**Hand-over after the visit to the synthesis labs**

They purify organic compounds on silica by hand, and a chemist stands at the column for hours. They want an automated flash chromatography system with a fraction collector that runs unattended. We expect to sell 800 a year.

- **Solvents:** up to four, blended in a ratio that changes during the run: water, ethanol, methanol, heptane, ethyl acetate. They stand in 2 L bottles, 136 mm across and 289 mm high, about 30 N full. Some labs use 5 L bottles, 182 mm across. All necks are GL45.
- **Flow:** 1 to 250 mL/min, at up to 25 bar before the column.
- **Columns:** two disposable sizes, both mounted at once. The small one holds at least 40 mL of silica and works to 18 bar; the large one at least 350 mL, to 6 bar. Samples go in by Luer syringe (ISO 80369-7).
- **Fractions:** the compounds absorb between 200 and 400 nm. Each goes into its own 16 x 100 mm test tubes, at least 90 a run. The tubes draw out together with under 25 N when full, and stay put when the instrument is knocked.
- **Waste:** a 10 L can with a GL45 neck, 224 x 188 x 290 mm.
- **Place:** a fume hood. Everything, with bottles, lines and can, must fit 900 mm wide, 750 mm deep and 1,100 mm high. Dry instrument 25 kg at most, a site rule.
- **Use:** set and read at the instrument, standing, with gloves on.
- **Supply:** 100 to 240 V through a C14 inlet, 300 W at most; 15 to 32 °C.
- **Safety:** the solvents burn, so no static may build up at the tubes. The run must stop before a bottle runs dry, before the can overflows, and when the pump or a bottle leaks. With 2 L bottles in place, 4 L of spill must stay contained.

**Design reasoning**

**What the brief fixes**

I size the pump and its plumbing for 300 mL/min and 30 bar, a fifth above the request. The heaviest bottle load named is four full 5 L bottles: 196 N of water, about 270 N with the glass. Their support is sized for 200 N. Width, depth and mass decide the layout.

**Where everything stands**

1. **Bottles on the roof.** A 390 mm wide bottle tub beside the instrument would bring the row, with the can, to about 1,150 mm; 900 is allowed. On the roof the row is 773 mm wide, and the liquid stands above the pump, which helps suction. The tub is 104 mm high and takes four bottles of 182 mm.

2. **Wet tower right, tubes left, electronics above.** The tower is 125 mm wide and holds pump, valves and detector over a drip pan. Supply and controller lie on a deck at 385 mm, so a pump leak falls away from them. The roof's front edge is turned up and sealed against the screen. Optical sensors in tub and pan report leaks.

3. **A moving nozzle over standing tubes.** Moving the racks under a fixed nozzle would sweep 330 + 306 = 636 mm. The body is 393 mm deep, so the racks would stick out 243 mm in front; with the lines and cord behind, that makes about 800 mm, over the 750 allowed. So a beam travels 306 mm and its carriage 123 mm, on lead screws.

4. **A 15 inch touch panel**, leaning back 21 degrees, with its top edge at 545 mm, for someone standing with gloves on.

**Making pressure and blend**

5. **Two plungers half a turn apart.** Each is 12 mm across with 6 mm stroke: 2 x 113 mm² x 6 mm = 1.36 mL a turn, so 300 mL/min needs 221 rpm. One plunger at that speed would need 12 mm stroke, twice the torque, and would deliver nothing for half of each turn.

6. **Drive.** At 30 bar a plunger carries 113 mm² x 3 MPa = 339 N; at 3 mm throw that is 1.0 Nm, plus a share for the springs. A 3 Nm stepper drives the shaft. Ball bearings on the eccentrics push hardened crossheads in PTFE-lined bushes, so side force stays off the plunger seals. The return springs are compressed by at least 12 mm at about 5 N/mm, or 60 N; full vacuum on a plunger pulls 11 N.

7. **Wet materials.** Zirconia plungers, a PEEK head, PTFE seals and FFKM O-rings suit all five solvents. Large washers spread the head screws' load on the PEEK.

8. **One pump with four inlet valves.** Their open times during suction set the blend. A pump for each solvent would add three motors of 1.34 kg, 4 kg in all, where mass is already tight. A switch reads a flat on the camshaft to time the valves.

9. **Overpressure.** A transducer lets the controller take away the motor's enable. A 33 bar spring relief valve stands behind it.

**Columns that clip on**

10. **Barrels.** Polypropylene, with 4.5 mm walls and bores of 28 and 56 mm. At 20 bar the small wall carries 2.0 x (18.5² + 14²) / (18.5² - 14²) = 7.4 MPa; the large one at 7 bar carries 4.7 MPa. Screwed caps with an O-ring hold the upper frit down.

11. **Holders.** Sprung acetal arms take the barrel from the front. A thumbwheel and a drop-in nut fix each holder in a dovetail groove, one on the front and one on the side.

**Getting fractions into the right tube**

12. **Racks.** Three racks of 7 x 5 holes give 105 tubes. The nozzle tip passes 7 mm above the glass.

13. **Little volume after the switch.** A bought UV diode array detector covers 200 to 400 nm and shows when a compound arrives, unless the solvent absorbs at the same wavelengths. The diverter valve rides on the carriage, so only the 70 mm nozzle lies behind it: 3.14 mm² x 70 mm = 0.22 mL.

14. **Tray.** It slides under the lips of two runners to a rear stop. Two ball catches keep it there. With every tube full it weighs about 39 N: 39 x 0.3 + 6 N for the catches is about 18 N of pull.

15. **Static.** Racks, dissipative liner, tray and dissipative runners are to lead charge to the earthed base. That base is painted, so it must be left bare under the runners and their screws. The nozzle has its own earth clip.

**Knowing the levels**

16. Radar sensors look into the four bottles and the can from above and touch no liquid. Each line holder turns inside its GL45 cap, so closing a bottle does not twist the line.

**Making it, at 800 a year**

- **Chassis, tray, racks:** laser-cut and folded sheet, mostly 1.5 mm with one bend radius; clinch nuts where a screw needs thread.
- **Trim, front column, side rail:** aluminium extrusions, as the rail's grooves and the column's screw ribs run the full length. The column's one groove is milled across it.
- **Pump housing, motor mount, carriage, PEEK blocks:** milled.
- **Tub, pan, liner, screen housing, caps, barrels, holders:** injection moulded, with draft and cored walls. The tub needs a peg and hollow bosses, which vacuum forming would not give.
- **Camshaft, crossheads, distributors:** turned; shaft and crossheads are ground. Plungers are fired and ground.
- **Bought:** motors, guides, valves, detector, touch panel, supply, radar sensors, fittings, waste can.

**Putting it together**

1. Press the nuts into the base and screw in the feet; add trim and runners.
2. Fit front column, tower wall with the long guide, drip pan, brace and relief valve.
3. Build the pump on the bench, from shaft to head, and screw it in from below; then port block, mixer, detector and air pump.
4. Hang beam and carriage; add motor bracket and deck.
5. Fit screen, supply, controller, hood, side panel, rail and rear panel.
6. Set on tub and hub; slide in the tray; add can, bottles, holders, columns and caps.

**Check against the brief**

| Target | Verdict |
|---|---|
| 1 to 250 mL/min at 25 bar | Displacement suffices (184 rpm for 250); motor torque at speed and steadiness at 1 mL/min to be tested |
| Four solvents, changing blend | Four inlets; accuracy to be tested |
| Silica 40 and 350 mL | Met: 47 and 420 mL |
| Columns at 18 and 6 bar | Meant for 20 and 7, but only the walls are worked out; ribbed floors, caps and creep at 32 °C must be too, and threads and Luer joints are to be tested |
| Luer syringe | Met: female Luer lock inlet |
| Compounds that absorb at 200 to 400 nm | Detector covers the range, but missed in ethyl acetate, which itself absorbs below about 256 nm: compounds that absorb only there need another solvent or a second kind of detector, and the buyer must say which; sensitivity to be tested |
| 90 tubes | Met: 105 |
| Pull under 25 N, stays put | About 18 N worked for the start of the draw; further out the hand must carry the overhang, or the lips add friction: at 250 mm, 0.3 x (39 + 2 x 32 at the lips) = 31 N, a miss. Full-extension slides with an end stop must carry the tray, or it can drop; they cost width, must conduct and need a stronger catch, as the 0.3 x 39 = 12 N of friction that helps to hold the tray goes. Pull and knocks to be tested |
| 900 x 750 x 1,100 mm | Met with the tray in: 773 wide, about 645 deep with the cord, some 970 high while a 2 L bottle with its lines is lifted over the tub. With the tray drawn right out the depth is about 970, so it needs free room in front; the buyer must say if 220 mm over the limit is allowed then |
| 25 kg dry | Met as modelled: about 21 kg, estimated. The chassis is aluminium sheet; in steel that sheet would weigh 10 kg and the instrument 28 kg, 3 kg too much: 28 - 10 x (1 - 2.7/7.85) = 21 kg. That leaves under 4 kg for stiffening, a stronger tub, tray slides, spill tray, column relief valves and any second detector; whether they stay within it must still be checked |
| Bottles and can | Met for size: two 182 mm bottles need 364 mm, the tub is about 370 mm deep inside, and the can is counted in the 773 mm; 5 L bottles see below |
| Set and read with gloves | To be tested |
| 300 W, C14, 100 to 240 V | Met: loads add up to about 175 W, some 205 W from the socket |
| 15 to 32 °C | To be tested |
| Static, level and leak stops | Provided, but missed for static until the base is bare under the runners, and for a leak at the fittings outside the side panel, which passes the pan and its sensor: a spill tray with a sensor must go under them; to be tested |
| 4 L of spill | Met in the tub: more than 5 L around 2 L bottles. A solvent line that comes off at the pump could siphon past it, so the spill tray must hold 4 L and reach under lines, instrument and can. In the strip between tower and can, about 180 x 580 mm, 4 L would stand 38 mm deep, over the lowest lines |

**Trade-offs and weak spots**

- Four full 5 L bottles can weigh more than the tub's 200 N, and leave only about 3 L free around them. Tub and hood must be made stronger; that load needs its own test.
- Flow drops to zero as the plungers change over; the stepper must hurry through.
- Each pump chamber keeps about 1.3 mL, so a dry pump is primed with the column out of the line.
- The relief valve alone would let the large barrel reach 22 MPa. Only the controller's lower limit protects it, so each column's feed must get its own relief valve, set at 20 and 7 bar.
- The beam hangs from one guide, so its droop must stay well inside the 7 mm; it has yet to be worked out, and measured with the carriage at its outer end.
- The chassis's aluminium gives three times as much as steel of the same thickness (70 against 210 GPa). How far hood and tower sink under full bottles, and where they need stiffening, must be worked out and tested.
- The tube tray holds spills but has no leak sensor. As nobody watches the run, it must get one.

**Open points**

The model that follows has none of this yet, and all of it holds up release:

- column relief valves
- spill tray
- stronger tub and hood
- tray slides with a stronger catch
- chassis stiffening
- bare metal under the runners
- leak sensor in the tube tray
- sums for the columns' floors, caps and creep, and for the beam's droop
- the buyer's word on depth, and on compounds that ethyl acetate hides

design.py (build123d, millimetres) builds the pieces and their assembly, and ends with product, the parts list, where each made piece names the folder of its shop programs. Its other words: bodies: what moves as one, the first standing still; joins: how the copies of a body hold; joints: a tree, each at 0 in the pose drawn; stops: copies that meet at the end of a range; couples: gears, screws, belts and cables; followers: pushed along until they touch; springs: their two ends; cables: drawn only; order: each copy with the way it comes from, and how far; show: about six seconds of the product at work; limbs: a latch, tab or flap that bends as part of its piece; carries: the load of its use; yearly: how many are made in a year; spec: the ratings, loads, sizes and flows of such a product; fills: oil, gas, sand, potting or vacuum in a vessel, not drawn. Part 1 of 4:

FILE: design.py
"""Flash chromatography system with fraction collector. The datum is the tower's front right corner, on the bench."""
from math import cos, radians, sin, tan

from build123d import *


X, Y, Z = Vector(1, 0, 0), Vector(0, 1, 0), Vector(0, 0, 1)
CUT, KEEP = Mode.SUBTRACT, Mode.INTERSECT

# Chassis
T = 1.5  # sheet thickness and inside bend radius
BEND = 2 * T
DEPTH, BASE_W, TOWER_W, HEAD_W, FRONT_D = 393, 328, 125, 342, 28
BASE_Z, TRIM_Z, HEAD_Z, DECK_Z, ROOF_Z = 15, 21.5, 285, 385, 468
FLOOR_Z, BACK_Y, WALL_X = BASE_Z + T, DEPTH - T, -TOWER_W + T
FRONT_RIBS, BRACE_X = (WALL_X + 4.5, -15.5), -12.5  # screw ribs of the tower front; where brace and side panel meet
PAN_X, PAN_Y, PAN_H, PAN_T = (-103, -6.5), (29, 377), 14.5, 2  # drip pan under all that is wet in the tower
PAN_Z = FLOOR_Z + PAN_T
M3_CLEAR, M4_CLEAR, M5_CLEAR, CLINCH_HOLE, FOOT_HOLE, STANDOFF_HOLE, GROMMET_HOLE = 3.4, 4.5, 5.5, 5.4, 8.7, 4.2, 20
# Dovetail grooves of the side rail and the front
GROOVE_W, GROOVE_D, GROOVE_PITCH, RAIL_T = 12, 5, 28, 7.5
GROOVE_FLOOR = GROOVE_W + 2 * GROOVE_D * tan(radians(30))
GROOVES = [319 + GROOVE_PITCH * i for i in range(5)]
FRONT_GROOVE_Z, FRONT_GROOVE_END, FRONT_TOP = 148, -12, 284
HEAD_EDGE = [(28, HEAD_Z), (28, 304), (20, 321), (2.5, 331.5), (55, ROOF_Z)]  # (y, z) behind the screen
# Screen
SCREEN_W, SCREEN_H, SCREEN_D, SCREEN_TILT, SHELL = 350, 270, 27, 21, 3
LCD_W, LCD_H = 304, 228
USB_Y, KEY_Y, QR_X, WINDOW_Z = 149, 99, -109, -12.5  # socket and power key in the left edge, QR reader in the lower one
ROOF_SEAL_T, ROOF_GAP = 2, 1.4
SCREEN = Location((1 - SCREEN_W / 2, -42, 293), (90 - SCREEN_TILT, 0, 0))
# Tub and vessels
TUB_W, TUB_BULGE, TUB_D, TUB_H, LEDGE_Z, TUB_DRAFT = 346, 390, 378, 104, 19, 0.55  # for four 5 L bottles, 182 across (ISO 4796-1)
TUB = Pos(-171, 265, ROOF_Z)
TUB_BOSSES, LEAK_PEG = [(-152, -179), (152, -179)], 19
TUB_LEAK, PAN_LEAK = Location((-154.5, 170.5, SHELL), (0, 0, 15)), Pos(-80, 315, PAN_Z)
BOTTLE_D, BOTTLE_H, BOTTLE_WALL = 136, 289, 3.5
NECK_D, NECK_PITCH, NECK_H = 45, 4, 20.7  # GL45
SEAL_GAP, SEAL_LAND, CAP_TOP, CAP_HOLE, SLEEVE_END = 2.9, 0.9, 5.5, 26, -5
PLATE_Z, PIVOT_X, PIN_D = CAP_TOP + 3, -39, 2.5  # top of the tube holder's plate, and the sensor's hinge
CAN_L, CAN_W, CAN_H, CAN_SHOULDER, CAN_WELL, CAN_WALL = 224, 188, 290, 242, 260, 3.5
CAN, CAN_NECK = Pos(295, 203, 0), (-76, 0, CAN_H)
BOTTLES = [Pos(x, y, ROOF_Z + SHELL) for x, y in ((-274, 172), (-109, 172), (-85, 315), (-226, 358))]
NECKS = [b * Pos(0, 0, BOTTLE_H) * Rot(0, 0, a) for b, a in zip(BOTTLES, (15, 15, 85, 105))] + [CAN * Pos(CAN_NECK) * Rot(0, 0, 185)]
# Tray and racks
TRAY_X, TRAY_W, TRAY_L, TRAY_H, RUNNER_T = -228, 198, 390, 43, 6
TRAY = Pos(TRAY_X, 0, FLOOR_Z + RUNNER_T)
RUNNER_L, RUNNER_SCREWS = 356, (-150, 150)
RUNNERS = [Location((TRAY_X + s * (TRAY_W / 2 - 10), 206, FLOOR_Z), (0, 0, 90 - 90 * s)) for s in (1, -1)]
# A ball catch in the middle of each runner bears on the rear edge of a hole in the tray's floor, and keeps the tray at its stop
CATCH_D, CATCH_L, CATCH_SEAT, CATCH_HOLE, BALL_R, BALL_STROKE, BALL_IN = 5, 5.5, 4.85, 4, 2, 1.4, 0.6
CATCH_BALLS = [r * Pos(0, 0, RUNNER_T + BALL_IN - BALL_R) for r in RUNNERS]
CATCH_HOLES = [Pos(0, (BALL_R**2 - (BALL_R - BALL_IN) ** 2) ** 0.5 - CATCH_HOLE / 2) * p for p in CATCH_BALLS]
RACK_X, RACK_Y, RACK_PITCH, RACK_W, RACK_D, RACK_H, RACK_WALL = -211, 78, 111, 147, 108, 118, 126
WELL_D, WELL_PITCH, WELLS = 17, 19.5, (7, 5)  # for 16 x 100 test tubes
SHELF_Z, RACK_FLOOR_Z, RACK_TAG_Z, LINER_T, LINER_H = 84, 64, 106, 2, 27
RACKS = [Pos(RACK_X, RACK_Y + RACK_PITCH * i, FLOOR_Z + RUNNER_T + T + LINER_T) for i in range(3)]
# Collector, at its rear right stops
OVERTRAVEL, LEAD = 3, 8  # the stops lie so far beyond the outer tubes
X_TRAVEL, Y_TRAVEL = (WELLS[0] - 1) * WELL_PITCH + 2 * OVERTRAVEL, 2 * RACK_PITCH + (WELLS[1] - 1) * WELL_PITCH + 2 * OVERTRAVEL
GUIDE_H, BLOCK_L, BEAM_Z, BEAM_W, BEAM_T, BEAM_END = 13, 35, 333.5, 40, 3, -303
NOZZLE_AT, NOZZLE_L, NOZZLE_BORE, CARRIAGE_H, CARRIAGE_W, DIVERTER_T = (4, -20, -48), 70, 2, 27, 28, 12
BEAM_Y = RACK_Y - 2 * WELL_PITCH - OVERTRAVEL + Y_TRAVEL - NOZZLE_AT[1]
CARRIAGE = Pos(RACK_X + X_TRAVEL / 2 - NOZZLE_AT[0], BEAM_Y, BEAM_Z - GUIDE_H - CARRIAGE_H / 2)
Y_SCREW_X, Y_SCREW_Z, Y_MOTOR_Y = -178, 360, 359
# Pump: two plungers on opposed eccentrics
PUMP_X, CAM_Y, PLUNGER_Z, PLUNGER_D, THROW = -50, 202, (60, 108), 12, 3
CASE_W, CASE_TOP, CAM_ROOM, CAM_FLOOR, GUIDE_L, MOUNT_H, MOTOR_HOLES = 60, 124, 50, 50, 64, 49, 47.14
CROSSHEAD_D, CROSSHEAD_L, PLUNGER_L, SPRING_L, RING_D, RING_T, SEAL_D, SEAL_T = 22, 36, 64, 28, 28, 5, 18, 4
BUSH_D, BUSH_L, BUSH_PRESS, THROAT_L, SOCKET_L = 25, 30, 0.06, 73, 16  # the bush (ISO 3547) closes to 22 in its seat
SPRING_D, SPRING_WIRE, SPRING_FREE, SPRING_COILS = 19, 1.8, 43, 4
SPIGOT_D, SPIGOT_L, SPIGOT_ROOT = 15, 3, 0.5  # on crosshead and support ring; they centre the spring clear of the plunger
# Port faces: 1/4-28 flat bottom for 1/8 inch tube, 5/16-24 for the 3/16 inch solvent lines
SUCTION_D, SUCTION_PITCH, LINE_D = 7.94, 1.058, 4.8
PORT_D, PORT_PITCH, PORT_DEPTH, FERRULE_L, TUBE_D, PASSAGE = 6.35, 0.907, 7, 2.8, 3.2, 2.5
FACE_X, FACE_Z = 2, (33, 127)
PUMP_HEAD_Y, PUMP_HEAD_X, VALVE_X, OUTLET_X, CHAMBER_D, CHAMBER_L = (292, 336), -74, -14, -14.5, 13, 19.5
INLET_Y, INLET_Z = 326, (113, 92, 63, 42)
CHECK_IN_Y, CHECK_OUT_Y, CHECK_OFF, CHECK_D, CHECK_L, CHECK_THREAD, CHECK_SUNK = 300.5, 308.5, 6, 8, 26, 8.2, 3
BLOCK_Y, BLOCK_X, BLOCK_FOOT, FEED_X = (42, 77), -26, -10, -9
COLUMN_PORTS, FEED_PORT = [(60, 121), (60, 101), (55, 63), (55, 43), (60, 53)], (55, 111)
# Columns: barrel radius, length under and over the shoulder, thread, cap skirt, its ribs, depth of the foot, bar;
# the holder's reach, the thickness of its arms, the radius of their tips, and the degrees by which these pass the barrel's middle
SMALL = dict(r=18.5, below=93, above=7, thread=46, skirt=19, dome=15, rib=2.2, foot=10, bar=20, reach=56, arm=2.6, tip=5, past=20)
LARGE = dict(r=32.5, below=174, above=23, thread=89, skirt=24, dome=16, rib=3, foot=13, bar=7, reach=74, arm=4, tip=6.5, past=28)
PLUG_END, GLAND, FRIT_T, FRIT_GAP, BARREL_WALL = -3, 2.35, 3, 1, 4.5
COLUMN_WALL, LUER_RISE, LUER_L, LUER_TIP, LUER_MOUTH, LUER_TAPER = 3.5, 26, 9, 3.94, 4.31, 0.06  # ISO 80369-7
LUER_HUB, LUG_D, LUG_T, LOCK_D, LOCK_LEAD, LUER_PROUD, OUTLET_L = 6.7, 7.78, 1.1, 8, 5, 2.2, 19
LUER_IN = (LUER_MOUTH - LUER_TIP) / LUER_TAPER
HOLDER_TOP, HOLDER_H, ARM_H, HOLDER_WALL, TONGUE_Y = 5.8, 24, 15, 2.6, 17.5
HOLDERS = [Location((-31, 0, FRONT_GROOVE_Z), (0, 0, -90)), Pos(0, 107, GROOVES[4])]
# Hub and controller
HUB_W, HUB_H, HUB_D, HUB_WALL = 85, 157, 32, 2.5
HUB = Plane((0, 359, 368), x_dir=Y, z_dir=X).location
HUB_PORTS, HUB_LAMP_Z, HUB_PORT_Z = [15.6 * (2.5 - i) for i in range(6)], 20, 17
HUB_BOARD, MAIN_BOARD, BOARD_T, STANDOFF_H = (78, 112), (110, 170), 1.6, 8
JACK_X = HUB_BOARD[0] / 2 - 8.2
JACK_PEGS = [Pos(JACK_X + 2.4, y + side) for y in HUB_PORTS for side in (-6, 6)]
CONTROLLER = Pos(-130, 230, DECK_Z + STANDOFF_H)


def spots(way, *points):
    """Places on a face that looks along way."""
    return [Plane(p, z_dir=way).location for p in points]


def seat(point, way, across):
    return Plane(point, x_dir=across, z_dir=way).location


def grid(w, h, z=0):
    return [Pos(x, y, z) for x in sorted({-w / 2, w / 2}) for y in sorted({-h / 2, h / 2})]


def on(place, places):
    return [place * p for p in places]


def behind(places, grip=T):
    """The same places on the far side of a wall."""
    return [p * Location((0, 0, -grip), (180, 0, 0)) for p in places]


def board_holes(size):
    return grid(size[0] - 10, size[1] - 10) + on(Pos(0, 11), grid(size[0] - 10, 0)) * (size == MAIN_BOARD)


# Seats of the bought units, with z away from what carries them, or along the shaft for the collector's two motors
X_RAIL, X_BLOCK = (seat((CARRIAGE.position.X - s, BEAM_Y, BEAM_Z), -Z, X) for s in (X_TRAVEL / 2, 0))
Y_RAIL, Y_BLOCK = (seat((-TOWER_W, BEAM_Y - s, 358), -X, Y) for s in (Y_TRAVEL / 2, 0))
X_MOTOR, X_NUT = seat((BEAM_END - BEAM_T, BEAM_Y, CARRIAGE.position.Z), X, Y), CARRIAGE * seat((CARRIAGE_W / 2, 0, 0), X, Z)
Y_MOTOR, Y_NUT = (seat((Y_SCREW_X, y, Y_SCREW_Z), -Y, Z) for y in (Y_MOTOR_Y, BEAM_Y - BEAM_W / 2 - 2 * BEAM_T))
CAM, MOUNT, PUMP_MOTOR = (Pos(PUMP_X, CAM_Y, z) for z in (CAM_FLOOR, CASE_TOP, CASE_TOP + MOUNT_H))
COUPLING = MOUNT * Pos(0, 0, 10)
GRADIENT = seat((VALVE_X, PUMP_HEAD_Y[1], 77.5), Y, -X)
COLUMN_VALVES = [seat((BLOCK_X, 57.5, z), -X, way) for z, way in ((FEED_PORT[1], Y), (COLUMN_PORTS[4][1], -Y))]
SUPPLY, MIXER = Pos(-265, 230, DECK_Z + T), Pos(-45, 135, PAN_Z)
DETECTOR, AIR_PUMP, RELIEF = (seat((WALL_X, y, z), X, Y) for y, z in ((315, 200), (110, 200), (120, 95)))
READER = seat((-TOWER_W, RACKS[1].position.Y, RACKS[1].position.Z + RACK_TAG_Z), -X, Y)
# The home switches look at the carriage's back and at the beam's top, and the index switch at the camshaft, each from 1 mm
HOMES = [seat((X_BLOCK.position.X - 8, BEAM_Y + BEAM_W / 2 + BEAM_T, BEAM_Z - 12), -Y, X), seat((Y_SCREW_X - 43, BEAM_Y + 15, BEAM_Z + BEAM_T + 9), -Z, X)]
INDEX = seat((PUMP_X - CASE_W / 2, CAM_Y, sum(PLUNGER_Z) / 2), -X, Y)
BEAM_TIE, LINE_GUIDE = Pos(-262, BEAM_Y - 12, BEAM_Z + BEAM_T), Pos(0, 308, 26)
FANS = [seat((x, BACK_Y, z), -Y, X) for x, z in ((-130, 418), (-70, 325))]
INLET, DATA_PORTS = (seat((x, DEPTH, 418), Y, X) for x in (-265, -195))
EARTHS = {"Deck": spots(Z, (-290, 355, DECK_Z), (-315, 355, DECK_Z)), "Hood": spots(-Z, (-305, 350, ROOF_Z)), "Rear panel": spots(-Y, (-310, DEPTH, 425)),
          "Base": spots(-Y, (-95, BACK_Y, 26))}
STUDS, SUPPLY_HOLES, GRADIENT_HOLES = sum(EARTHS.values(), []), grid(50, 150), grid(14, 0) + grid(14, 50)
UNIT_HOLES = {"mixer": grid(0, 24), "detector": grid(90, 70), "air pump": grid(40, 0), "relief": grid(36, 0),
              "reader": grid(260, 0), "x rail": grid(125, 0), "y rail": [Pos(x, 0) for x in (-150, 0, 150)], "x home": grid(12, 0), "y home": grid(12, 0)}
BLOCK_HOLES, NEMA17, NUT_HOLES, FAN_HOLES, INLET_HOLES = grid(15, 20, GUIDE_H), grid(31, 31), grid(16, 0), grid(40, 40), grid(0, 40)

# Screws, placed under their heads. Those of NUTTED go into clinch nuts in the sheet named, so far behind the head
M4X8 = {
    "side top": spots(X, (BRACE_X + T, 42, 299)),
    "brace": spots(Y, *[(x, FRONT_D + T, z) for x in FRONT_RIBS for z in (200, 258)]),
    "brace top": spots(Z, *[(x, 62, DECK_Z + T) for x in (-92, -26)]),
    "rail low": spots(X, *[(-GROOVE_D, y, GROOVES[0]) for y in (35, 380)]),
    "rail top": spots(X, *[(-GROOVE_D, y, 458) for y in (95, 380)]),
    "wall foot": spots(Z, *[(-113, y, FLOOR_Z + T) for y in (50, 170, 355)]),
    "wall top": spots(Z, *[(-113, y, DECK_Z + T) for y in (90, 220, 370)]),
    "back base": spots(Y, *[(x, DEPTH, 26) for x in (-115, -75, -35)]),
    "back side": spots(Y, *[(-12, DEPTH, z) for z in (100, 260)]),
    "back wall": spots(Y, *[(-113, DEPTH, z) for z in (100, 320)]),
    "back deck": spots(Y, *[(x, DEPTH, 375) for x in (-320, -30)]),
    "back hood": spots(Y, *[(x, DEPTH, 457) for x in (-320, -30)]),
    "hood": spots(-X, *[(-HEAD_W, y, 397) for y in (70, 365)]),
    "bracket": spots(Z, *[(Y_SCREW_X + x, Y_MOTOR_Y - 13, DECK_Z + T) for x in (-26, 26)]),
    "hub": on(HUB, spots(X, (HUB_W / 2 - 0.1, -63, 12))),
    "front": spots(-X, *[(-TOWER_W, 17, z) for z in (175, 270)]),
    **{key: behind(on(place, UNIT_HOLES[key]), {"x rail": BEAM_T, "x home": BEAM_T, "mixer": T + PAN_T}.get(key, T))
       for key, place in zip(UNIT_HOLES, (MIXER, DETECTOR, AIR_PUMP, RELIEF, READER, X_RAIL, Y_RAIL, *HOMES))},
}
NUTTED = {"Base": {"side": 3, "wall foot": 3, "back base": 3}, "Tower wall": {"wall top": 3, "back wall": 3}, "Side panel": {"back side": 3},
          "Deck": {"rail low": 4, "back deck": 3, "hood": 3}, "Hood": {"rail top": 4, "back hood": 3}, "Motor bracket": {"bracket": 3},
          "Tower brace": {"side top": 3, "brace top": 3}, "Tray": {"grip": 4.1}, "Hub plate": {"hub": 4.05}}
M4X6 = {"trim": spots(-Z, *[(x, 13, BASE_Z) for x in (-280, -190)]), "side": spots(X, *[(0, y, 26) for y in (44, 91, 236, 378)]),
        "runners": behind([r * Pos(0, y) for r in RUNNERS for y in RUNNER_SCREWS]),
        "hub plate": spots(X, *[(T, HUB.position.Y, z) for z in (GROOVES[1], GROOVES[3])]),
        "supply": behind(on(SUPPLY, SUPPLY_HOLES)), "grip": on(TRAY, spots(Y, *[(x, T + 2.6, TRAY_H - 7) for x in (-40, 40)]))}
CLINCH = {sheet: [p for key, grip in keys.items() for p in behind((M4X8 | M4X6)[key], grip)] for sheet, keys in NUTTED.items()}
M4X12 = {"front": spots(-Z, *[(x, 13, BASE_Z) for x in FRONT_RIBS]),
         "pump": spots(-Z, *[(PUMP_X + x, y, BASE_Z) for x in (-22, 22) for y in (183, 280)]),
         "block": spots(-Z, *[(-18, y, BASE_Z) for y in (54, 70)]),
         "screen": behind(on(SCREEN * Pos(0, 171, -SCREEN_D), grid(200, 24)))}
M3X6 = {"x motor": on(X_MOTOR * Pos(0, 0, BEAM_T), NEMA17), "y motor": on(Y_MOTOR * Pos(0, 0, T), NEMA17), "y nut": behind(on(Y_NUT, NUT_HOLES), BEAM_T),
        "y block": on(Y_BLOCK * Pos(0, 0, BEAM_T), BLOCK_HOLES),
        "controller": on(CONTROLLER * Pos(0, 0, BOARD_T), board_holes(MAIN_BOARD)),
        "hub": on(HUB * Pos(0, 0, STANDOFF_H + BOARD_T), board_holes(HUB_BOARD))}
M3X12 = {"gradient": on(GRADIENT * Pos(0, 0, 6), GRADIENT_HOLES), "valves": [v * p for v in COLUMN_VALVES for p in grid(23, 0, 6)],
         "x nut": on(X_NUT * Pos(0, 0, 3.5), NUT_HOLES), "inlet": [unit * Pos(0, 0, 3) * p for unit in (INLET, DATA_PORTS) for p in INLET_HOLES]}
GUIDE_SCREW, SCREEN_PEGS = on(LINE_GUIDE, spots(-X, (-T, 0, 0))), on(Pos(0, 128, -SCREEN_D), grid(200, 0))
TUB_STUDS, FAN_SCREWS = [TUB * Pos(*p, -T) for p in TUB_BOSSES], behind([f * p for f in FANS for p in FAN_HOLES])
HEAD_SCREWS = on(seat((PUMP_X, PUMP_HEAD_Y[1], sum(PLUNGER_Z) / 2), Y, X), grid(34, 16))
HEAD_WASHER_T = 1.2  # large washers spread these screws' load over the PEEK
STANDOFFS = {"Deck": on(CONTROLLER * Pos(0, 0, -STANDOFF_H), board_holes(MAIN_BOARD)), "Hub plate": on(HUB, board_holes(HUB_BOARD))}
GROMMETS = {"Tower wall": spots(X, (-TOWER_W, 371, 268)), "Deck": spots(Z, (-45, 230, DECK_Z), (-232, 362, DECK_Z)),
            "Rear panel": spots(Y, (-34, BACK_Y, 140), (-60, BACK_Y, 418))}
FEET = [Pos(x, y, BASE_Z) for x, y in ((-295, 38), (-36, 38), (-295, 358), (-24, 358), (WALL_X + 6, 31), (WALL_X + 6, 373))]  # the last two, under the tower wall


def block(xs, ys, zs, mode=Mode.ADD):
    with Locations((sum(xs) / 2, sum(ys) / 2, sum(zs) / 2)):
        Box(*[abs(b - a) for a, b in (xs, ys, zs)], mode=mode)


def rods(places, d, start, end, mode=Mode.ADD):
    with Locations(*[p * Pos(0, 0, (start + end) / 2) for p in places]):
        Cylinder(d / 2, abs(end - start), mode=mode)


def bores(places, d, depth, start=0):
    rods(places, d, -start, -depth, CUT)


def pierce(places, d):
    rods(places, d, -5, 5, CUT)


def prism(plane, points, start, end, mode=Mode.ADD):
    """An outline of (u, v) or (u, v, corner radius), extruded along the plane's normal."""
    extrude(plane.offset(start) * outline(points), end - start, dir=plane.z_dir, mode=mode)


def spin(points, mode=Mode.ADD):
    """An outline of (r, z), revolved about z."""
    revolve(Plane.XZ * outline(points), Axis.Z, mode=mode)


def outline(points):
    with BuildSketch() as sketch:
        with BuildLine():
            Polyline([p[:2] for p in points], close=True)
        make_face()
        for u, v, r in (p for p in points if len(p) == 3):
            fillet(sketch.vertices().sort_by_distance((u, v, 0))[0], r)
    return sketch.sketch


def rounded(w, h, r, at=(0, 0)):
    with BuildSketch() as sketch, Locations(at):
        RectangleRounded(w, h, r) if r else Rectangle(w, h)
    return sketch.sketch


def drafted(sketch, z0, z1, draft):
    """A sketch drawn from z0 to z1, narrowing on its way."""
    body = extrude(sketch, abs(z1 - z0), taper=draft, mode=Mode.PRIVATE)
    return Pos(0, 0, z0) * (body if z1 > z0 else body.mirror(Plane.XY))


def flange(a, b, out, up, leg, angle=90, t=T):
    """A bend and its leg on a sheet's edge from a to b, which lie on the inner face."""
    with BuildSketch(Plane(a, x_dir=out, z_dir=out.cross(up))) as section:
        with BuildLine():
            bend = JernArc((0, 0), (1, 0), t, angle)
            PolarLine(bend @ 1, leg, angle)
            offset(amount=t, side=Side.RIGHT)
        make_face()
    extrude(section.sketch, (Vector(b) - Vector(a)).length, dir=Vector(b) - Vector(a))


def behind_screen(z, gap=0):
    """Where a level sheet, its top at z, ends if its flange is to lie so far behind the screen."""
    back, lean = (SCREEN * Pos(0, 0, -SCREEN_D)).position, radians(SCREEN_TILT)
    return back.Y + (z + T - back.Z) * tan(lean) + (BEND + gap) / cos(lean)


def screwed(*keys):
    return [p for key in keys for p in M4X8[key]]


def turned(*points):
    with BuildPart() as part:
        spin(points)
    return part.part


def disc(d, length):
    return turned((0, 0), (d / 2, 0), (d / 2, length), (0, length))


def ring(outside, inside, length):
    return turned((inside / 2, 0), (outside / 2, 0), (outside / 2, length), (inside / 2, length))


O = [Location()]


# ---- Chassis
def make_base():
    x0, x1, y1 = -BASE_W + BEND, -T - BEND, BACK_Y - BEND
    with BuildPart() as part:
        prism(Plane.XY, [(x0, 4), (-7, 4), (-7, 26), (x1, 26), (x1, y1), (x0, y1)], BASE_Z, FLOOR_Z)
        flange((x1, 35, FLOOR_Z), (x1, y1 - 2, FLOOR_Z), X, Z, 14.5)
        flange((x0 + 2, y1, FLOOR_Z), (-24, y1, FLOOR_Z), Y, Z, 14.5)  # stops the tray
        flange((x0, 26, BASE_Z), (x0, y1 - 2, BASE_Z), -X, -Z, 7.5)
        pierce(CLINCH["Base"], CLINCH_HOLE)
        pierce(FEET, FOOT_HOLE)
        pierce(EARTHS["Base"], 4)
        pierce(GUIDE_SCREW, 7)
        pierce(M4X6["trim"] + M4X6["runners"] + M4X12["front"] + M4X12["pump"] + M4X12["block"] + M4X8["mixer"], M4_CLEAR)
    return part.part


TRIM_SECTION = [(0, 4), (3, 4), (3, FLOOR_Z), (24, FLOOR_Z), (24, TRIM_Z), (1, TRIM_Z), (0, TRIM_Z - 1)]
TRIM_CAP_PLAN = [(-6, 0), (0, 0, 4), (0, 24), (-6, 24)]


def make_trim():
    with BuildPart() as part:
        prism(Plane.YZ, TRIM_SECTION, -BASE_W, TRIM_CAP_PLAN[0][0])
        bores(M4X6["trim"], 4, 8)
        bores(M4X12["front"], M4_CLEAR, 8)
    return part.part


def make_trim_cap():
    with BuildPart() as part:
        prism(Plane.XY, TRIM_CAP_PLAN, TRIM_SECTION[0][1], TRIM_Z)
    return part.part


FRONT_SECTION = [(-TOWER_W, 0), (0, 0, 4), (0, FRONT_D), (-1.8, FRONT_D), (-1.8, FRONT_D + 6), (-4, FRONT_D + 6), (-4, 8),  # a lip backs the side panel
                 *[(x + side, y) for x in FRONT_RIBS[::-1] for side, y in ((4.5, 8), (4.5, FRONT_D), (-4.5, FRONT_D), (-4.5, 8))][:-1], (WALL_X, 4), (-TOWER_W, 4)]


def dovetail(middle, depth=GROOVE_D, start=0):
    """Corners (depth, height) of a 60 degree groove, from below."""
    half = [GROOVE_W / 2 + d * tan(radians(30)) for d in (start, depth)]
    return [(start, middle - half[0]), (depth, middle - half[1]), (depth, middle + half[1]), (start, middle + half[0])]


def make_tower_front():
    with BuildPart() as part:
        prism(Plane.XY, FRONT_SECTION, TRIM_Z, FRONT_TOP)
        prism(Plane.YZ, dovetail(FRONT_GROOVE_Z), -TOWER_W, FRONT_GROOVE_END, CUT)
        with Locations(*spots(-Y, (FRONT_GROOVE_END, GROOVE_D / 2, FRONT_GROOVE_Z))):
            Cone(GROOVE_FLOOR / 2, GROOVE_W / 2, GROOVE_D, mode=CUT)
        bores(M4X12["front"], 4, 20)
        bores(M4X8["front"], 4, 10)
        bores(M4X8["brace"], 4, 13)
    return part.part


def make_tower_wall():
    z0, z1, y1 = FLOOR_Z + BEND, DECK_Z - BEND, BACK_Y - BEND
    with BuildPart() as part:
        prism(Plane.YZ, [(26, z0), (y1, z0), (y1, z1), (29, z1), (29, FRONT_TOP), (5.5, FRONT_TOP), (5.5, 22), (26, 22)], -TOWER_W, WALL_X)
        flange((WALL_X, 37.5, z0), (WALL_X, 366.5, z0), -Z, X, 17)
        flange((WALL_X, 32, z1), (WALL_X, y1 - 3, z1), Z, X, 17)
        flange((WALL_X, y1, 38), (WALL_X, y1, 360), Y, X, 17)
        pierce(CLINCH["Tower wall"], CLINCH_HOLE)
        pierce(screwed("wall foot", "front", "detector", "air pump", "relief", "reader", "y rail"), M4_CLEAR)
        pierce(GROMMETS["Tower wall"], GROMMET_HOLE)
    return part.part


def make_tower_brace():  # ties tower front, side panel and deck into a box
    x0, x1, y, top = WALL_X + 0.2, BRACE_X - BEND, FRONT_D + T, DECK_Z - BEND
    with BuildPart() as part:
        prism(Plane.XZ, [(x0, 190), (-8, 190), (-8, 276), (x1, 276), (x1, top), (x0, top)], -y, -FRONT_D)
        flange((x1, y, 288), (x1, y, 310), X, Y, 21)
        flange((-100, y, top), (x1 - 3, y, top), Z, Y, 41)
        pierce(CLINCH["Tower brace"], CLINCH_HOLE)
        pierce(M4X8["brace"], M4_CLEAR)
    return part.part


def make_deck():
    x0, x1, y0, y1, top = -HEAD_W + T + BEND, -RAIL_T - BEND, behind_screen(DECK_Z + T), BACK_Y - BEND, DECK_Z + T
    with BuildPart() as part:
        block((x0, x1), (y0, y1), (DECK_Z, top))
        flange((x0 + 35, y0, top), (x1 - 35, y0, top), -Y, Z, 77, 90 + SCREEN_TILT)  # carries the screen
        flange((x0, 58, top), (x0, y1 - 3, top), -X, Z, 17)
        flange((x1, 28, DECK_Z), (x1, y1 - 2, DECK_Z), X, -Z, 72)
        flange((x0 + 3, y1, DECK_Z), (x1 - 8, y1, DECK_Z), Y, -Z, 17)
        pierce(CLINCH["Deck"], CLINCH_HOLE)
        pierce(screwed("wall top", "brace top", "bracket") + M4X6["supply"] + M4X12["screen"] + on(SCREEN, SCREEN_PEGS), M4_CLEAR)
        pierce(STANDOFFS["Deck"], STANDOFF_HOLE)
        pierce(EARTHS["Deck"], 4)
        pierce(GROMMETS["Deck"], GROMMET_HOLE)
        pierce([SCREEN * Pos(0, 150, -SCREEN_D)], 34)
    return part.part


HEAD_SIDE = [HEAD_EDGE[0], (*HEAD_EDGE[1], 6), (*HEAD_EDGE[2], 6), *HEAD_EDGE[3:], (DEPTH, ROOF_Z), (DEPTH, HEAD_Z)]
ROOF_X = (-HEAD_W + BEND, -RAIL_T - BEND)


def make_hood():
    (x0, x1), y0, y1, under = ROOF_X, behind_screen(ROOF_Z, ROOF_GAP), BACK_Y - BEND, ROOF_Z - T
    with BuildPart() as part:
        prism(Plane.YZ, HEAD_SIDE, -HEAD_W, -HEAD_W + T)
        split(bisect_by=Plane.XY.offset(ROOF_Z - BEND), keep=Keep.BOTTOM)
        flange((x0, y0 + 2, under), (x0, y1, under), -X, -Z, 10)
        block((x0, x1), (y0, y1), (under, ROOF_Z))
        flange((x0, y0, ROOF_Z), (x1, y0, ROOF_Z), -Y, Z, 14, 90 + SCREEN_TILT)  # turns spills off to the sides
        flange((x1, y0 + 2, under), (x1, y1 - 2, under), X, -Z, 15)
        flange((x0 + 3, y1, under), (x1 - 8, y1, under), Y, -Z, 15)
        pierce(CLINCH["Hood"], CLINCH_HOLE)
        pierce(M4X8["hood"], M4_CLEAR)
        pierce(TUB_STUDS + EARTHS["Hood"], 4)
        with BuildSketch(Plane.YZ.offset(-HEAD_W)), Locations((215, 430)), GridLocations(12, 0, 14, 1):
            SlotOverall(36, 4, rotation=90)  # air inlet
        extrude(amount=T, mode=CUT)
    return part.part


def make_roof_seal():  # between the hood's upstand and the screen's back
    z = -SCREEN_D - ROOF_GAP
    with BuildPart() as part:
        block([x - SCREEN.position.X for x in ROOF_X], (206, 214), (z, z + ROOF_SEAL_T))
    return part.part


def port_face(ys, more=0):
    return Plane.YZ * rounded(ys[1] - ys[0] + 2 * more, FACE_Z[1] - FACE_Z[0] + 2 * more, 4 + more, (sum(ys) / 2, sum(FACE_Z) / 2))


def make_side_panel():
    y0, y1, top, step = FRONT_D + 0.6, BACK_Y - BEND, HEAD_Z - 0.4, BRACE_X + BEND
    with BuildPart() as part:
        block((-T, 0), (y0, y1), (19, top - BEND))
        flange((-T, y1, 19), (-T, y1, top - BEND - 2), Y, -X, 17)
        flange((-T, y0 + 6, top - BEND), (-T, y1 - 2, top - BEND), Z, -X, -step - BEND)  # steps in behind the rail
        flange((step, y0 + 6, top), (step, y1 - 2, top), -X, Z, 22)
        for ys in (BLOCK_Y, PUMP_HEAD_Y):
            extrude(port_face(ys, 0.8), -T, mode=CUT)
        block((-T, 0), (65, 66.5), (19, FACE_Z[0]), CUT)
        pierce(CLINCH["Side panel"], CLINCH_HOLE)
        pierce(M4X6["side"] + M4X8["side top"], M4_CLEAR)
        pierce(GUIDE_SCREW, M3_CLEAR)
    return part.part


GUIDE_SECTION, GUIDE_W, GUIDE_SLOT, GUIDE_SEAT, GUIDE_PILOT = [(0, -13), (8, -13, 2), (8, 6.5, 4), (0, 6.5)], 20, 2.5, (5, 0, -7), (2.3, 6)


def make_line_guide():
    """Holds the detector's line under the pump head."""
    x, _, z = GUIDE_SEAT
    with BuildPart() as part:
        prism(Plane.XZ, GUIDE_SECTION, -GUIDE_W / 2, GUIDE_W / 2)
        rods(spots(Y, GUIDE_SEAT), TUBE_D, -GUIDE_W, GUIDE_W, CUT)
        block((x - GUIDE_SLOT / 2, x + GUIDE_SLOT / 2), (-GUIDE_W, GUIDE_W), (z, z - 10), CUT)
        bores(spots(-X, (0, 0, 0)), *GUIDE_PILOT)
    return part.part


def make_rear_panel():
    left, right = -HEAD_W + 2, -RAIL_T - 0.5
    with BuildPart() as part:
        prism(Plane.XZ, [(-TOWER_W, 19), (-2, 19), (-2, HEAD_Z - 1), (right, HEAD_Z - 1), (right, ROOF_Z - 1), (left, ROOF_Z - 1),
                         (left, HEAD_Z), (-TOWER_W, HEAD_Z)], -DEPTH, -BACK_Y)
        pierce(screwed("back base", "back side", "back wall", "back deck", "back hood"), M4_CLEAR)
        pierce(GROMMETS["Rear panel"], GROMMET_HOLE)
        pierce(FAN_SCREWS + M3X12["inlet"], M3_CLEAR)
        pierce(EARTHS["Rear panel"], 4)
        for place, width in ((INLET, 47.5), (DATA_PORTS, 38.5)):
            with Locations(place):
                Box(width, 28, 6, mode=CUT)
        with BuildSketch(*map(Plane, [*FANS, seat((-70, BACK_Y, 60), -Y, X), seat((-70, BACK_Y, 100), -Y, X)])), GridLocations(0, 6.5, 1, 5):
            SlotOverall(42, 4)
        extrude(amount=-T, mode=CUT)
    return part.part


RAIL_SECTION = [(-RAIL_T, HEAD_Z), (-2, HEAD_Z), (0, HEAD_Z + 7), *[(-d, z) for g in GROOVES for d, z in dovetail(g)],
                (0, 452), (-GROOVE_D, 450), (-GROOVE_D, ROOF_Z), (-RAIL_T, ROOF_Z),
                *[(x, g + GROOVE_PITCH / 2 + z) for g in GROOVES[3::-1] for x, z in ((-RAIL_T, 2.5), (-3, 2.5), (-3, -2.5), (-RAIL_T, -2.5))],
                (-RAIL_T, 307), (-3, 307), (-3, 294), (-RAIL_T, 289)]


def make_side_rail():
    with BuildPart() as part:
        prism(Plane.XZ, RAIL_SECTION, -DEPTH, 0)
        prism(Plane.YZ, HEAD_SIDE, -RAIL_T, 0, KEEP)
        pierce(screwed("rail low", "rail top"), M4_CLEAR)
    return part.part


RAIL_NUT_SECTION, RAIL_NUT_L, RAIL_NUT_MITRE = [(-d, z) for d, z in dovetail(0, GROOVE_D - 0.3, 0.3)], 11.5, 40


def make_rail_nut():  # sawn askew: it drops through a groove's mouth anywhere, and its screw turns it across
    half, lean = RAIL_NUT_L / 2, 10 * tan(radians(RAIL_NUT_MITRE))
    with BuildPart() as part:
        prism(Plane.XZ, RAIL_NUT_SECTION, -20, 20)
        prism(Plane.YZ, [(lean - half, -10), (lean + half, -10), (half - lean, 10), (-half - lean, 10)], -GROOVE_D, 0, KEEP)
        bores(spots(X, (0, 0, 0)), 4, GROOVE_D)
    return part.part


# ---- Screen: y runs up the glass, z toward the user
SCREEN_SIDE = [(-1, 6), (SCREEN_H + 1, 6), (SCREEN_H + 1, -11), (257, -SCREEN_D), (48, -SCREEN_D), (47, -48), (34, -61), (17, -67.5), (6, -39)]


def screen_body(inset):
    with BuildSketch(Plane.YZ) as side:
        add(outline(SCREEN_SIDE))
        fillet(side.vertices().filter_by(lambda v: v.Y < -20), 5)
        if inset:
            offset(amount=-inset)
    with BuildPart() as body:
        add(drafted(rounded(SCREEN_W - 2 * inset, SCREEN_H - 2 * inset, 11 - inset, (0, SCREEN_H / 2)), 0, -70, 1))
        extrude(side.sketch, SCREEN_W, both=True, mode=KEEP)
    return body.part


def screen_windows():
    """Ways out through the left wall and through the lower one."""
    left, low = Plane.YZ.offset(SHELL + 1 - SCREEN_W / 2), Plane.XZ.offset(-6.5)
    return [extrude(plane * rounded(*size, (u, WINDOW_Z)), 40, dir=way, mode=Mode.PRIVATE)
            for plane, size, u, way in ((left, (19, 11, 2), USB_Y, -X), (left, (18, 14, 6), KEY_Y, -X), (low, (24, 14, 2), QR_X, -Y))]


def make_screen_housing():
    with BuildPart() as part:
        add(screen_body(0))
        add([screen_body(SHELL), *screen_windows()], mode=CUT)
        pierce(on(SCREEN.inverse(), M4X12["screen"]) + SCREEN_PEGS, M4_CLEAR)
        pierce([Pos(0, 150, -SCREEN_D)], 34)  # for the panel's plugs
    return part.part


def make_bezel():
    with BuildPart() as part:
        extrude(rounded(SCREEN_W - 7.6, SCREEN_H - 7.6, 8), T)
        Box(LCD_W + 1.6, LCD_H + 1.6, 4 * T, mode=CUT)
    return part.part


def make_touch_panel():
    with BuildPart() as part:
        for w, h, zs in ((326, 240, (SHELL - SCREEN_D, -T)), (LCD_W, LCD_H, (-T, -0.3))):
            block((-w / 2, w / 2), ((SCREEN_H - h) / 2, (SCREEN_H + h) / 2), zs)
        block((-13, 13), (144, 156), (SHELL - SCREEN_D, -32))
        rods(SCREEN_PEGS, 4, -7, SHELL)  # it hangs on these until its screws are in
        block((-170.5, -163), (KEY_Y - 12, USB_Y + 12), (-20.5, -4.5))
        block((-171, -162), (USB_Y - 6.3, USB_Y + 6.3), (WINDOW_Z - 2.6, WINDOW_Z + 2.6), CUT)  # USB A
        rods(spots(-X, (-170.5, KEY_Y, WINDOW_Z)), 11, 0, 0.8)
        block((QR_X - 14, QR_X + 14), (7, 15), (-20.5, -4.5))
        bores(spots(-Y, (QR_X, 7, WINDOW_Z)), 9, 1)
        bores(on(SCREEN.inverse(), M4X12["screen"]), 4, 14)
    return part.part


# ---- Bottle tub, which lifts off two studs, and drip pan
def tub_plan(inset):
    with BuildSketch() as plan:
        RectangleRounded(TUB_W - 2 * inset, TUB_D - 2 * inset, 12 - inset)
        add(rounded(TUB_W - 2 * inset, 20, 4 - inset / 2, (0, 10 + inset - TUB_D / 2)))  # the front corners run on into the cheeks
        RectangleRounded(TUB_BULGE - 2 * inset, TUB_D - 2 - 2 * inset, 96 - inset)
        fillet(plan.vertices().filter_by(lambda v: abs(abs(v.X) - TUB_W / 2 + inset) < 0.01 and abs(v.Y) < 160 - inset), 20 + inset)
    return plan.sketch


TUB_NOTCH = [(-118, TUB_H - 5), (118, TUB_H - 5), (126, TUB_H + 1), (-126, TUB_H + 1)]
CHEEK, CHEEK_X = [(-206.5, 0), (-179, 0), (-179, TUB_H - 1.2), (-186.5, TUB_H - 1.2), (-187, 50)], 171  # they reach to the screen's back
LEDGE_AT, LEDGE_R = (97.5, 92.5), 94


def make_tub():
    x, y = 132, 161  # where the hollows under the corner ledges begin
    with BuildSketch() as ledges:
        Rectangle(TUB_W, TUB_D)
        RectangleRounded(*[2 * (c + LEDGE_R) for c in LEDGE_AT], LEDGE_R, mode=CUT)
        Rectangle(2 * (x - 2.5), TUB_D, mode=CUT)
        Rectangle(TUB_W, 2 * (y - 2.5), mode=CUT)
        add(rounded(50, 40, 4, (-151, 176)), mode=CUT)  # the leak sensor's pocket
    hollows = []
    for r in (8, 2):
        with BuildSketch() as corner:
            add(outline([(x, y), (168.8, y), (168.8, 184.8, r), (x, 184.8)]))
            with Locations(LEDGE_AT):
                Circle(LEDGE_R + SHELL, mode=CUT)
        hollows.append(drafted(corner.sketch, 0, LEDGE_Z - SHELL, 1))
    rear, front = hollows
    with BuildPart() as basin:
        add(drafted(tub_plan(SHELL), TUB_H, SHELL, TUB_DRAFT))
        add([drafted(face, SHELL, LEDGE_Z, 1) for face in ledges.faces()], mode=CUT)
    with BuildPart() as cheeks:
        add([drafted(rounded(3.8, 40, 0, (s * CHEEK_X, -195)), TUB_H, 0, TUB_DRAFT) for s in (-1, 1)])
        prism(Plane.YZ, CHEEK, -TUB_W, TUB_W, KEEP)
    with BuildPart() as part:
        add(drafted(tub_plan(0), TUB_H, 0, TUB_DRAFT))
        fillet(part.edges().group_by(Axis.Z)[-1], 1.2)
        add(cheeks.part)
        add([basin.part, rear, front.mirror(Plane.XZ), Rot(0, 0, 180) * front], mode=CUT)
        prism(Plane.XZ, TUB_NOTCH, 150, 200, CUT)
        with Locations(*[(*p, (LEDGE_Z - SHELL) / 2) for p in TUB_BOSSES]):
            Cone(3.5, 3.7, LEDGE_Z - SHELL)
            Cone(2.4, 2.2, LEDGE_Z - SHELL, mode=CUT)
        rods([TUB_LEAK * Pos(LEAK_PEG, 0)], 3, 0, 6)
    return part.part


def make_drip_pan():  # the units clamp its floor tight round their screws
    (x0, x1), (y0, y1), top = PAN_X, PAN_Y, FLOOR_Z + PAN_H
    nuts = [p * Pos(0, 0, T) for p in FEET if x0 < p.position.X < x1]
    with BuildPart() as part:
        for inset, mode in ((0, Mode.ADD), (PAN_T, CUT)):
            with BuildPart(mode=mode) as body:
                add(drafted(rounded(x1 - x0 - 2 * inset, y1 - y0 - 2 * inset, 6 - inset, ((x0 + x1) / 2, (y0 + y1) / 2)), top, FLOOR_Z + inset, 1))
                fillet(body.edges().group_by(Axis.Z)[0], 2.8 - inset)
        for r, h, mode in ((7.5, 7, Mode.ADD), (6, 5, CUT)):  # hoods over the feet's nuts
            with Locations(*[p * Pos(0, 0, h / 2) for p in nuts]):
                Cone(r, r - 0.15, h, mode=mode)
        rods([PAN_LEAK * Pos(LEAK_PEG, 0)], 3, 0, 6)
        pierce(M4X12["pump"] + M4X12["block"] + M4X8["mixer"], M4_CLEAR)
    return part.part


def make_leak_sensor():
    with BuildPart() as part:
        rods(O, 26, 0, 9)
        extrude(rounded(LEAK_PEG + 7, 14, 6, (LEAK_PEG / 2 + 3.5, 0)), 3)
        rods([Pos(LEAK_PEG, 0)], 11, 3, 4)
        pierce([Pos(LEAK_PEG, 0)], 2.96)
    return part.part


# ---- Vessels and level sensors: the origin of cap, holder and sensor is the middle of the rim
BOTTLE_OUTSIDE = [(0, 0), (BOTTLE_D / 2, 0, 16), (BOTTLE_D / 2, 194, 45), (20, 256, 12), (20, 263), (23, 264), (23, 265), (NECK_D / 2, 265.5),
                  (NECK_D / 2, BOTTLE_H)]
BOTTLE_INSIDE = [(0, 4), (BOTTLE_D / 2 - BOTTLE_WALL, 4, 13), (BOTTLE_D / 2 - BOTTLE_WALL, 193, 42), (17, 254.5, 15), (17, BOTTLE_H)]


def make_bottle():
    with BuildPart() as part:
        spin([*BOTTLE_OUTSIDE, *BOTTLE_INSIDE[::-1]])
        with Locations(*[Rot(0, 0, -50) * Pos(BOTTLE_D / 2, 0, 5 + 15.3 * n) for n in range(2, 10)]):
            Box(0.4, 12, 0.8, mode=CUT)  # a tick for each 200 ml
    return part.part

def can_body(inset):
    plan = rounded(CAN_L - 2 * inset, CAN_W - 2 * inset, 36 - inset)
    with BuildPart() as body:
        extrude(Pos(0, 0, inset) * plan, CAN_SHOULDER - inset)
        add(drafted(plan, CAN_SHOULDER, CAN_H - inset, 16))
        fillet(body.edges().filter_by_position(Axis.Z, CAN_SHOULDER - 1, CAN_SHOULDER + 1), 30 - inset)
        fillet(body.edges().group_by(Axis.Z)[0], 26 - inset)
        fillet(body.edges().group_by(Axis.Z)[-1], 16 - inset)
        well, side = CAN_WELL - inset, 36 + inset
        prism(Plane.YZ, [(-side, well, 6 + inset), (side, well, 6 + inset), (side + 5, 310), (-side - 5, 310)], -CAN_L, CAN_L, CUT)
        for s in (-1, 1):  # label panels
            prism(Plane.YZ, [(s * (CAN_W / 2 - inset + y), z) for y, z in ((1, 50), (-2, 59), (-2, 226), (1, 235))], -CAN_L, CAN_L, CUT)
        prism(Plane.YZ, [(-42, inset - 1), (42, inset - 1), (22, inset + 8), (-22, inset + 8)], -CAN_L, CAN_L, CUT)  # room for the handle of a can below
        rods([Pos(CAN_NECK[:2])], NECK_D - 3 * inset, well - 5, CAN_H)
    return body.part


def make_waste_can():
    with BuildPart() as handle:
        half = [(53, 40, 20), (53, -3), (35, -3), (35, 26, 6)]
        prism(Plane.XZ, [(-x, *rest) for x, *rest in half] + half[::-1], -13, 13)
        fillet((handle.edges() - handle.edges().filter_by(Axis.Y)).filter_by(lambda e: e.center().Z > 0), 4)
    with BuildPart() as part:
        add([can_body(0), Pos(24, 0, CAN_WELL) * handle.part])
        with Locations(*grid(134, 112, CAN_H + 1)):
            Cone(7, 4, 4)  # stacking studs
        add(can_body(CAN_WALL), mode=CUT)
    return part.part


def make_bottle_cap():
    r, hole = NECK_D / 2, CAP_HOLE / 2
    with BuildPart() as rib:
        for z, reach, width in ((-NECK_H, 26.3, 2.6), (-2, 29.8, 3.6)):
            with BuildSketch(Plane.XY.offset(z)):
                Polygon((r + 1, -width * 0.8), (reach, -width / 3), (reach, width / 3), (r + 1, width * 0.8), align=None)
        loft()
    with BuildPart() as part:
        spin([(r, -NECK_H), (25.6, -NECK_H), (25.9, -2), (30, -2), (30, 0), (25.9, 0), (25.7, CAP_TOP, 2),
              # a sleeve for the holder's fingers, and the O-ring's groove
              (hole + 0.1, CAP_TOP, 0.8), (hole, SLEEVE_END), (14.6, SLEEVE_END), (14.75, SEAL_GAP), (16.2, SEAL_GAP), (16.3, SEAL_LAND), (17.55, SEAL_LAND),
              (17.65, SEAL_GAP), (21.85, SEAL_GAP), (21.9, SEAL_LAND), (r, SEAL_LAND)])
        with PolarLocations(0, 12):
            add(rib.part)
    return part.part


SENSOR_W, SENSOR_H, HOOK_X, HOOK_Z, LINE_X = 55, 24, -14, PLATE_Z + 10.5, 9.4
ARCH, ARCH_X = [(-5, PLATE_Z), (5, PLATE_Z), (4, 44, 3.9), (-4, 44, 3.9)], (13, 17)
HINGE, KNUCKLE_W, BEAD_Z = spots(Y, (PIVOT_X, 0, PLATE_Z)), 24, SLEEVE_END - 1.3
# Four fingers turn in the cap; their beads catch 0.45 under its sleeve, on a ramp of 35 degrees that a pull releases
FINGER = [(11.35, CAP_TOP), (11.5, BEAD_Z - 2.2), (12.7, BEAD_Z - 2.2), (13.45, BEAD_Z), (13.45, SLEEVE_END - 0.75), (12.8, SLEEVE_END + 0.2), (12.8, CAP_TOP)]
WASTE_INSERT = [(1.55, -6), (2.2, -6), (2.45, -5), (2.45, 0), (3.2, 0), (3.2, 3), (1.55, 3)]  # grips the thinner waste line


def barb_window(top=HOOK_Z):
    return drafted(rounded(4.6, 2.7, 0, (HOOK_X, SENSOR_W / 2 - 0.65)), CAP_TOP, top, 1)


def spigot_slits():
    return [drafted(Rot(0, 0, a) * rounded(30, 12.5, 0), FINGER[1][1], CAP_TOP, 1) for a in (0, 90)]


def make_tube_holder():
    top, half, neck = PLATE_Z, SENSOR_W / 2, KNUCKLE_W / 2
    with BuildPart() as hook:
        block((HOOK_X - 5, HOOK_X + 5), (20, half + 2), (CAP_TOP, top))
        add(drafted(rounded(10, 1.8, 0, (HOOK_X, half + 1.1)), top, HOOK_Z + 3, 1))
        prism(Plane.YZ, [(half + 0.6, HOOK_Z), (half - 0.5, HOOK_Z + 0.9), (half - 0.5, HOOK_Z + 1.3), (half + 0.6, HOOK_Z + 3)], HOOK_X - 2, HOOK_X + 2)
        add(barb_window(), mode=CUT)
    with BuildPart() as part:
        prism(Plane.XY, [(PIVOT_X, -neck), (-32, -neck), (-26, -25, 8), (12, -25, 12), (28, -13, 6), (28, 13, 6), (12, 25, 12), (-26, 25, 8),
                         (-32, neck), (PIVOT_X, neck)], CAP_TOP, top)
        rods(HINGE, 5.7, -neck, neck)
        rods(HINGE, PIN_D + 0.1, -neck, neck, CUT)
        spin(FINGER)
        add(spigot_slits(), mode=CUT)
        add([hook.part, hook.part.mirror(Plane.XZ)])
        add(drafted(rounded(3.2, 28, 0, (15, 0)), top, 50, 0.6))
        fillet(part.edges().filter_by(Axis.X).group_by(Axis.Z)[-1], 5)
        for y in (-9, 9):
            add(drafted(rounded(8, 2.4, 0, (19, y)), top, 47, 0.6))
        prism(Plane.YZ, ARCH, *ARCH_X, CUT)
        for place, d in ((Pos(LINE_X, 0), LINE_D), (Pos(-3, 0), 16), (Pos(7, 6), 1.5)):  # line; radar and funnel; vent
            rods([place], d, CAP_TOP, top, CUT)
    return part.part


def make_waste_insert():
    return turned(*WASTE_INSERT)


def make_level_sensor():
    z0, half, ear = PLATE_Z, SENSOR_W / 2, KNUCKLE_W / 2 + 0.3
    with BuildPart() as part:
        prism(Plane.XY, [(-44, -17), (-28, -half, 12), (-2, -half, 10), (6, -16), (6, 16), (-2, half, 10), (-28, half, 12), (-44, 17)], z0, z0 + SENSOR_H)
        chamfer(part.edges().group_by(Axis.Z)[-1], 4)
        block((-44, PIVOT_X - 3), (-16.5, 16.5), (z0 - 6, z0))  # heel, which stops it upright
        for s in (-1, 1):
            block((-44, PIVOT_X + 3), (ear * s, 16.5 * s), (z0 - 6, z0))
            block((HOOK_X - 3, HOOK_X + 3), ((half - 1) * s, half * s), (HOOK_Z + 0.3, HOOK_Z + 4), CUT)
        rods(HINGE, 6.1, -ear, ear, CUT)
        rods(HINGE, PIN_D - 0.08, -half, half, CUT)
        rods(spots(-X, (-43, 0, z0 + 16)), 7, 0, 9)
    return part.part


TAG_BACK, TAG_END = 4.5, 12


def make_tag():
    """The tube runs along x, through a keyhole in each bent end."""
    x = TAG_END - BEND
    with BuildSketch(Plane.YZ) as ends:
        add(rounded(13, 16, 3, (0, 3)))
        Circle(2.2, mode=CUT)
        add(rounded(2.4, 6, 0, (0, -3)), mode=CUT)
    with BuildPart() as part:
        block((-x, x), (-7, 7), (TAG_BACK, TAG_BACK + T))
        for s in (-1, 1):
            flange((s * x, -7, TAG_BACK), (s * x, 7, TAG_BACK), s * X, -Z, 9)
        extrude(ends.sketch, 2 * TAG_END, both=True, mode=KEEP)
    return part.part


CLIP_L = 9


def make_line_clip():
    with BuildSketch() as section:
        RectangleRounded(12.4, 7.6, 2.5)
        for x, d in ((-2.9, LINE_D - 0.5), (3.4, 3.1)):
            with Locations((x, 0)):
                Circle(d / 2, mode=CUT)
            with Locations((2 * x, 0)):
                Rectangle(2.5 * abs(x), 0.7 * d, mode=CUT)
    with BuildPart() as part:
        add(drafted(section.sketch, -CLIP_L / 2, CLIP_L / 2, 0.6))
    return part.part


# ---- Sensor hub: z points away from the rail
HUB_GAP, HUB_SCREWS = 0.3, on(HUB.inverse(), M4X8["hub"])
HUB_LAMP = spots(-X, (-HUB_W / 2, 0, HUB_LAMP_Z))


def hub_windows():
    """Ways in to the jacks, for the latching 6P4C plugs of the leads."""
    inside = Plane.YZ.offset(HUB_W / 2 - HUB_WALL - 0.5)
    return [extrude(inside * rounded(11.5, 13, 1, (y, HUB_PORT_Z)), 40, dir=X, mode=Mode.PRIVATE) for y in HUB_PORTS]


def hub_shell():
    with BuildPart() as part:
        for inset, mode in ((0, Mode.ADD), (HUB_WALL, CUT)):
            with BuildPart(mode=mode) as body:
                add(drafted(rounded(HUB_W - 2 * inset, HUB_H - 2 * inset, 10 - inset), HUB_GAP, HUB_D - inset, 0.5))
                fillet(body.edges().group_by(Axis.Z)[-1], 4 - inset)
        add(hub_windows(), mode=CUT)
    return part.part


def make_hub_cover():
    with BuildPart() as part:
        add(hub_shell())
        pierce(HUB_SCREWS, M4_CLEAR)
        pierce(HUB_LAMP, 3)
    return part.part


def make_hub_plate():
    edge = HUB_W / 2 - HUB_WALL - 0.15 - BEND
    with BuildPart() as part:
        prism(Plane.XY, [(-39.7, -75.7, 8), (edge, -75.7, 6), (edge, 75.7, 6), (-39.7, 75.7, 8)], 0, T)
        flange((edge, -69.3, T), (edge, -56.7, T), X, Z, 16)
        pierce(on(HUB.inverse(), CLINCH["Hub plate"]), CLINCH_HOLE)
        pierce(on(HUB.inverse(), M4X6["hub plate"]), M4_CLEAR)
        pierce(on(HUB.inverse(), STANDOFFS["Hub plate"]), STANDOFF_HOLE)
    return part.part


def make_board(size, pegs=()):
    with BuildPart() as part:
        extrude(rounded(*size, 0), BOARD_T)
        pierce([*board_holes(size), *pegs], 3.2)
    return part.part


# ---- Columns: the barrel's origin is under its shoulder, the cap's at its lower edge
def make_barrel(r, below, above, thread, skirt, foot, **_):
    w, rim, root, tip = COLUMN_WALL, above + skirt - COLUMN_WALL, (LUER_TIP + LUER_TAPER * LUER_L) / 2, -below - LUER_PROUD
    bore, mouth, crest, floor, step = r - BARREL_WALL, thread / 2 - w, thread / 2 - 0.3, foot - below, above + 1 + w
    ribs = [drafted(rounded(r - 8.5, 2, 0, (r / 2 + 2.25, 0)), floor + 0.5, -below, 0.6),  # under the floor and in the collar
            drafted(rounded(mouth - bore, 2, 0, ((mouth + bore) / 2 + 1, 0)), step - 0.5, rim - 1, 0.6),
            drafted(rounded(bore - 4, 1.2, 0, (bore / 2 + 2.5, 0)), floor + w - 0.5, floor + w + FRIT_GAP, 1)]  # the flow gathers between these, under the frit
    with BuildPart() as part:
        spin([(1.1, tip), (LUER_TIP / 2, tip), (root, tip + LUER_L), (3, tip + LUER_L),
              # the male Luer's lock ring is welded into this socket, as its thread is too coarse for an unscrewing core
              (3, tip + LUER_IN + 6), (5.5, tip + LUER_IN + 6), (5.6, -below), (7.3, -below), (7.45, floor),
              (r - 3, floor), (r - 2.7, -below), (r, -below, 1.2), (r, 0), (r + 2.5, 0), (r + 2.5, 2), (r, 2), (r, above + 1), (crest, above + 1),
              (crest, rim, 1.2), (mouth, rim), (mouth, step), (bore + 0.8, step), (bore, step - 1.4), (bore, floor + w, 0.9), (1.5, floor + w)])
        with PolarLocations(0, 12):
            add(ribs)
    return part.part
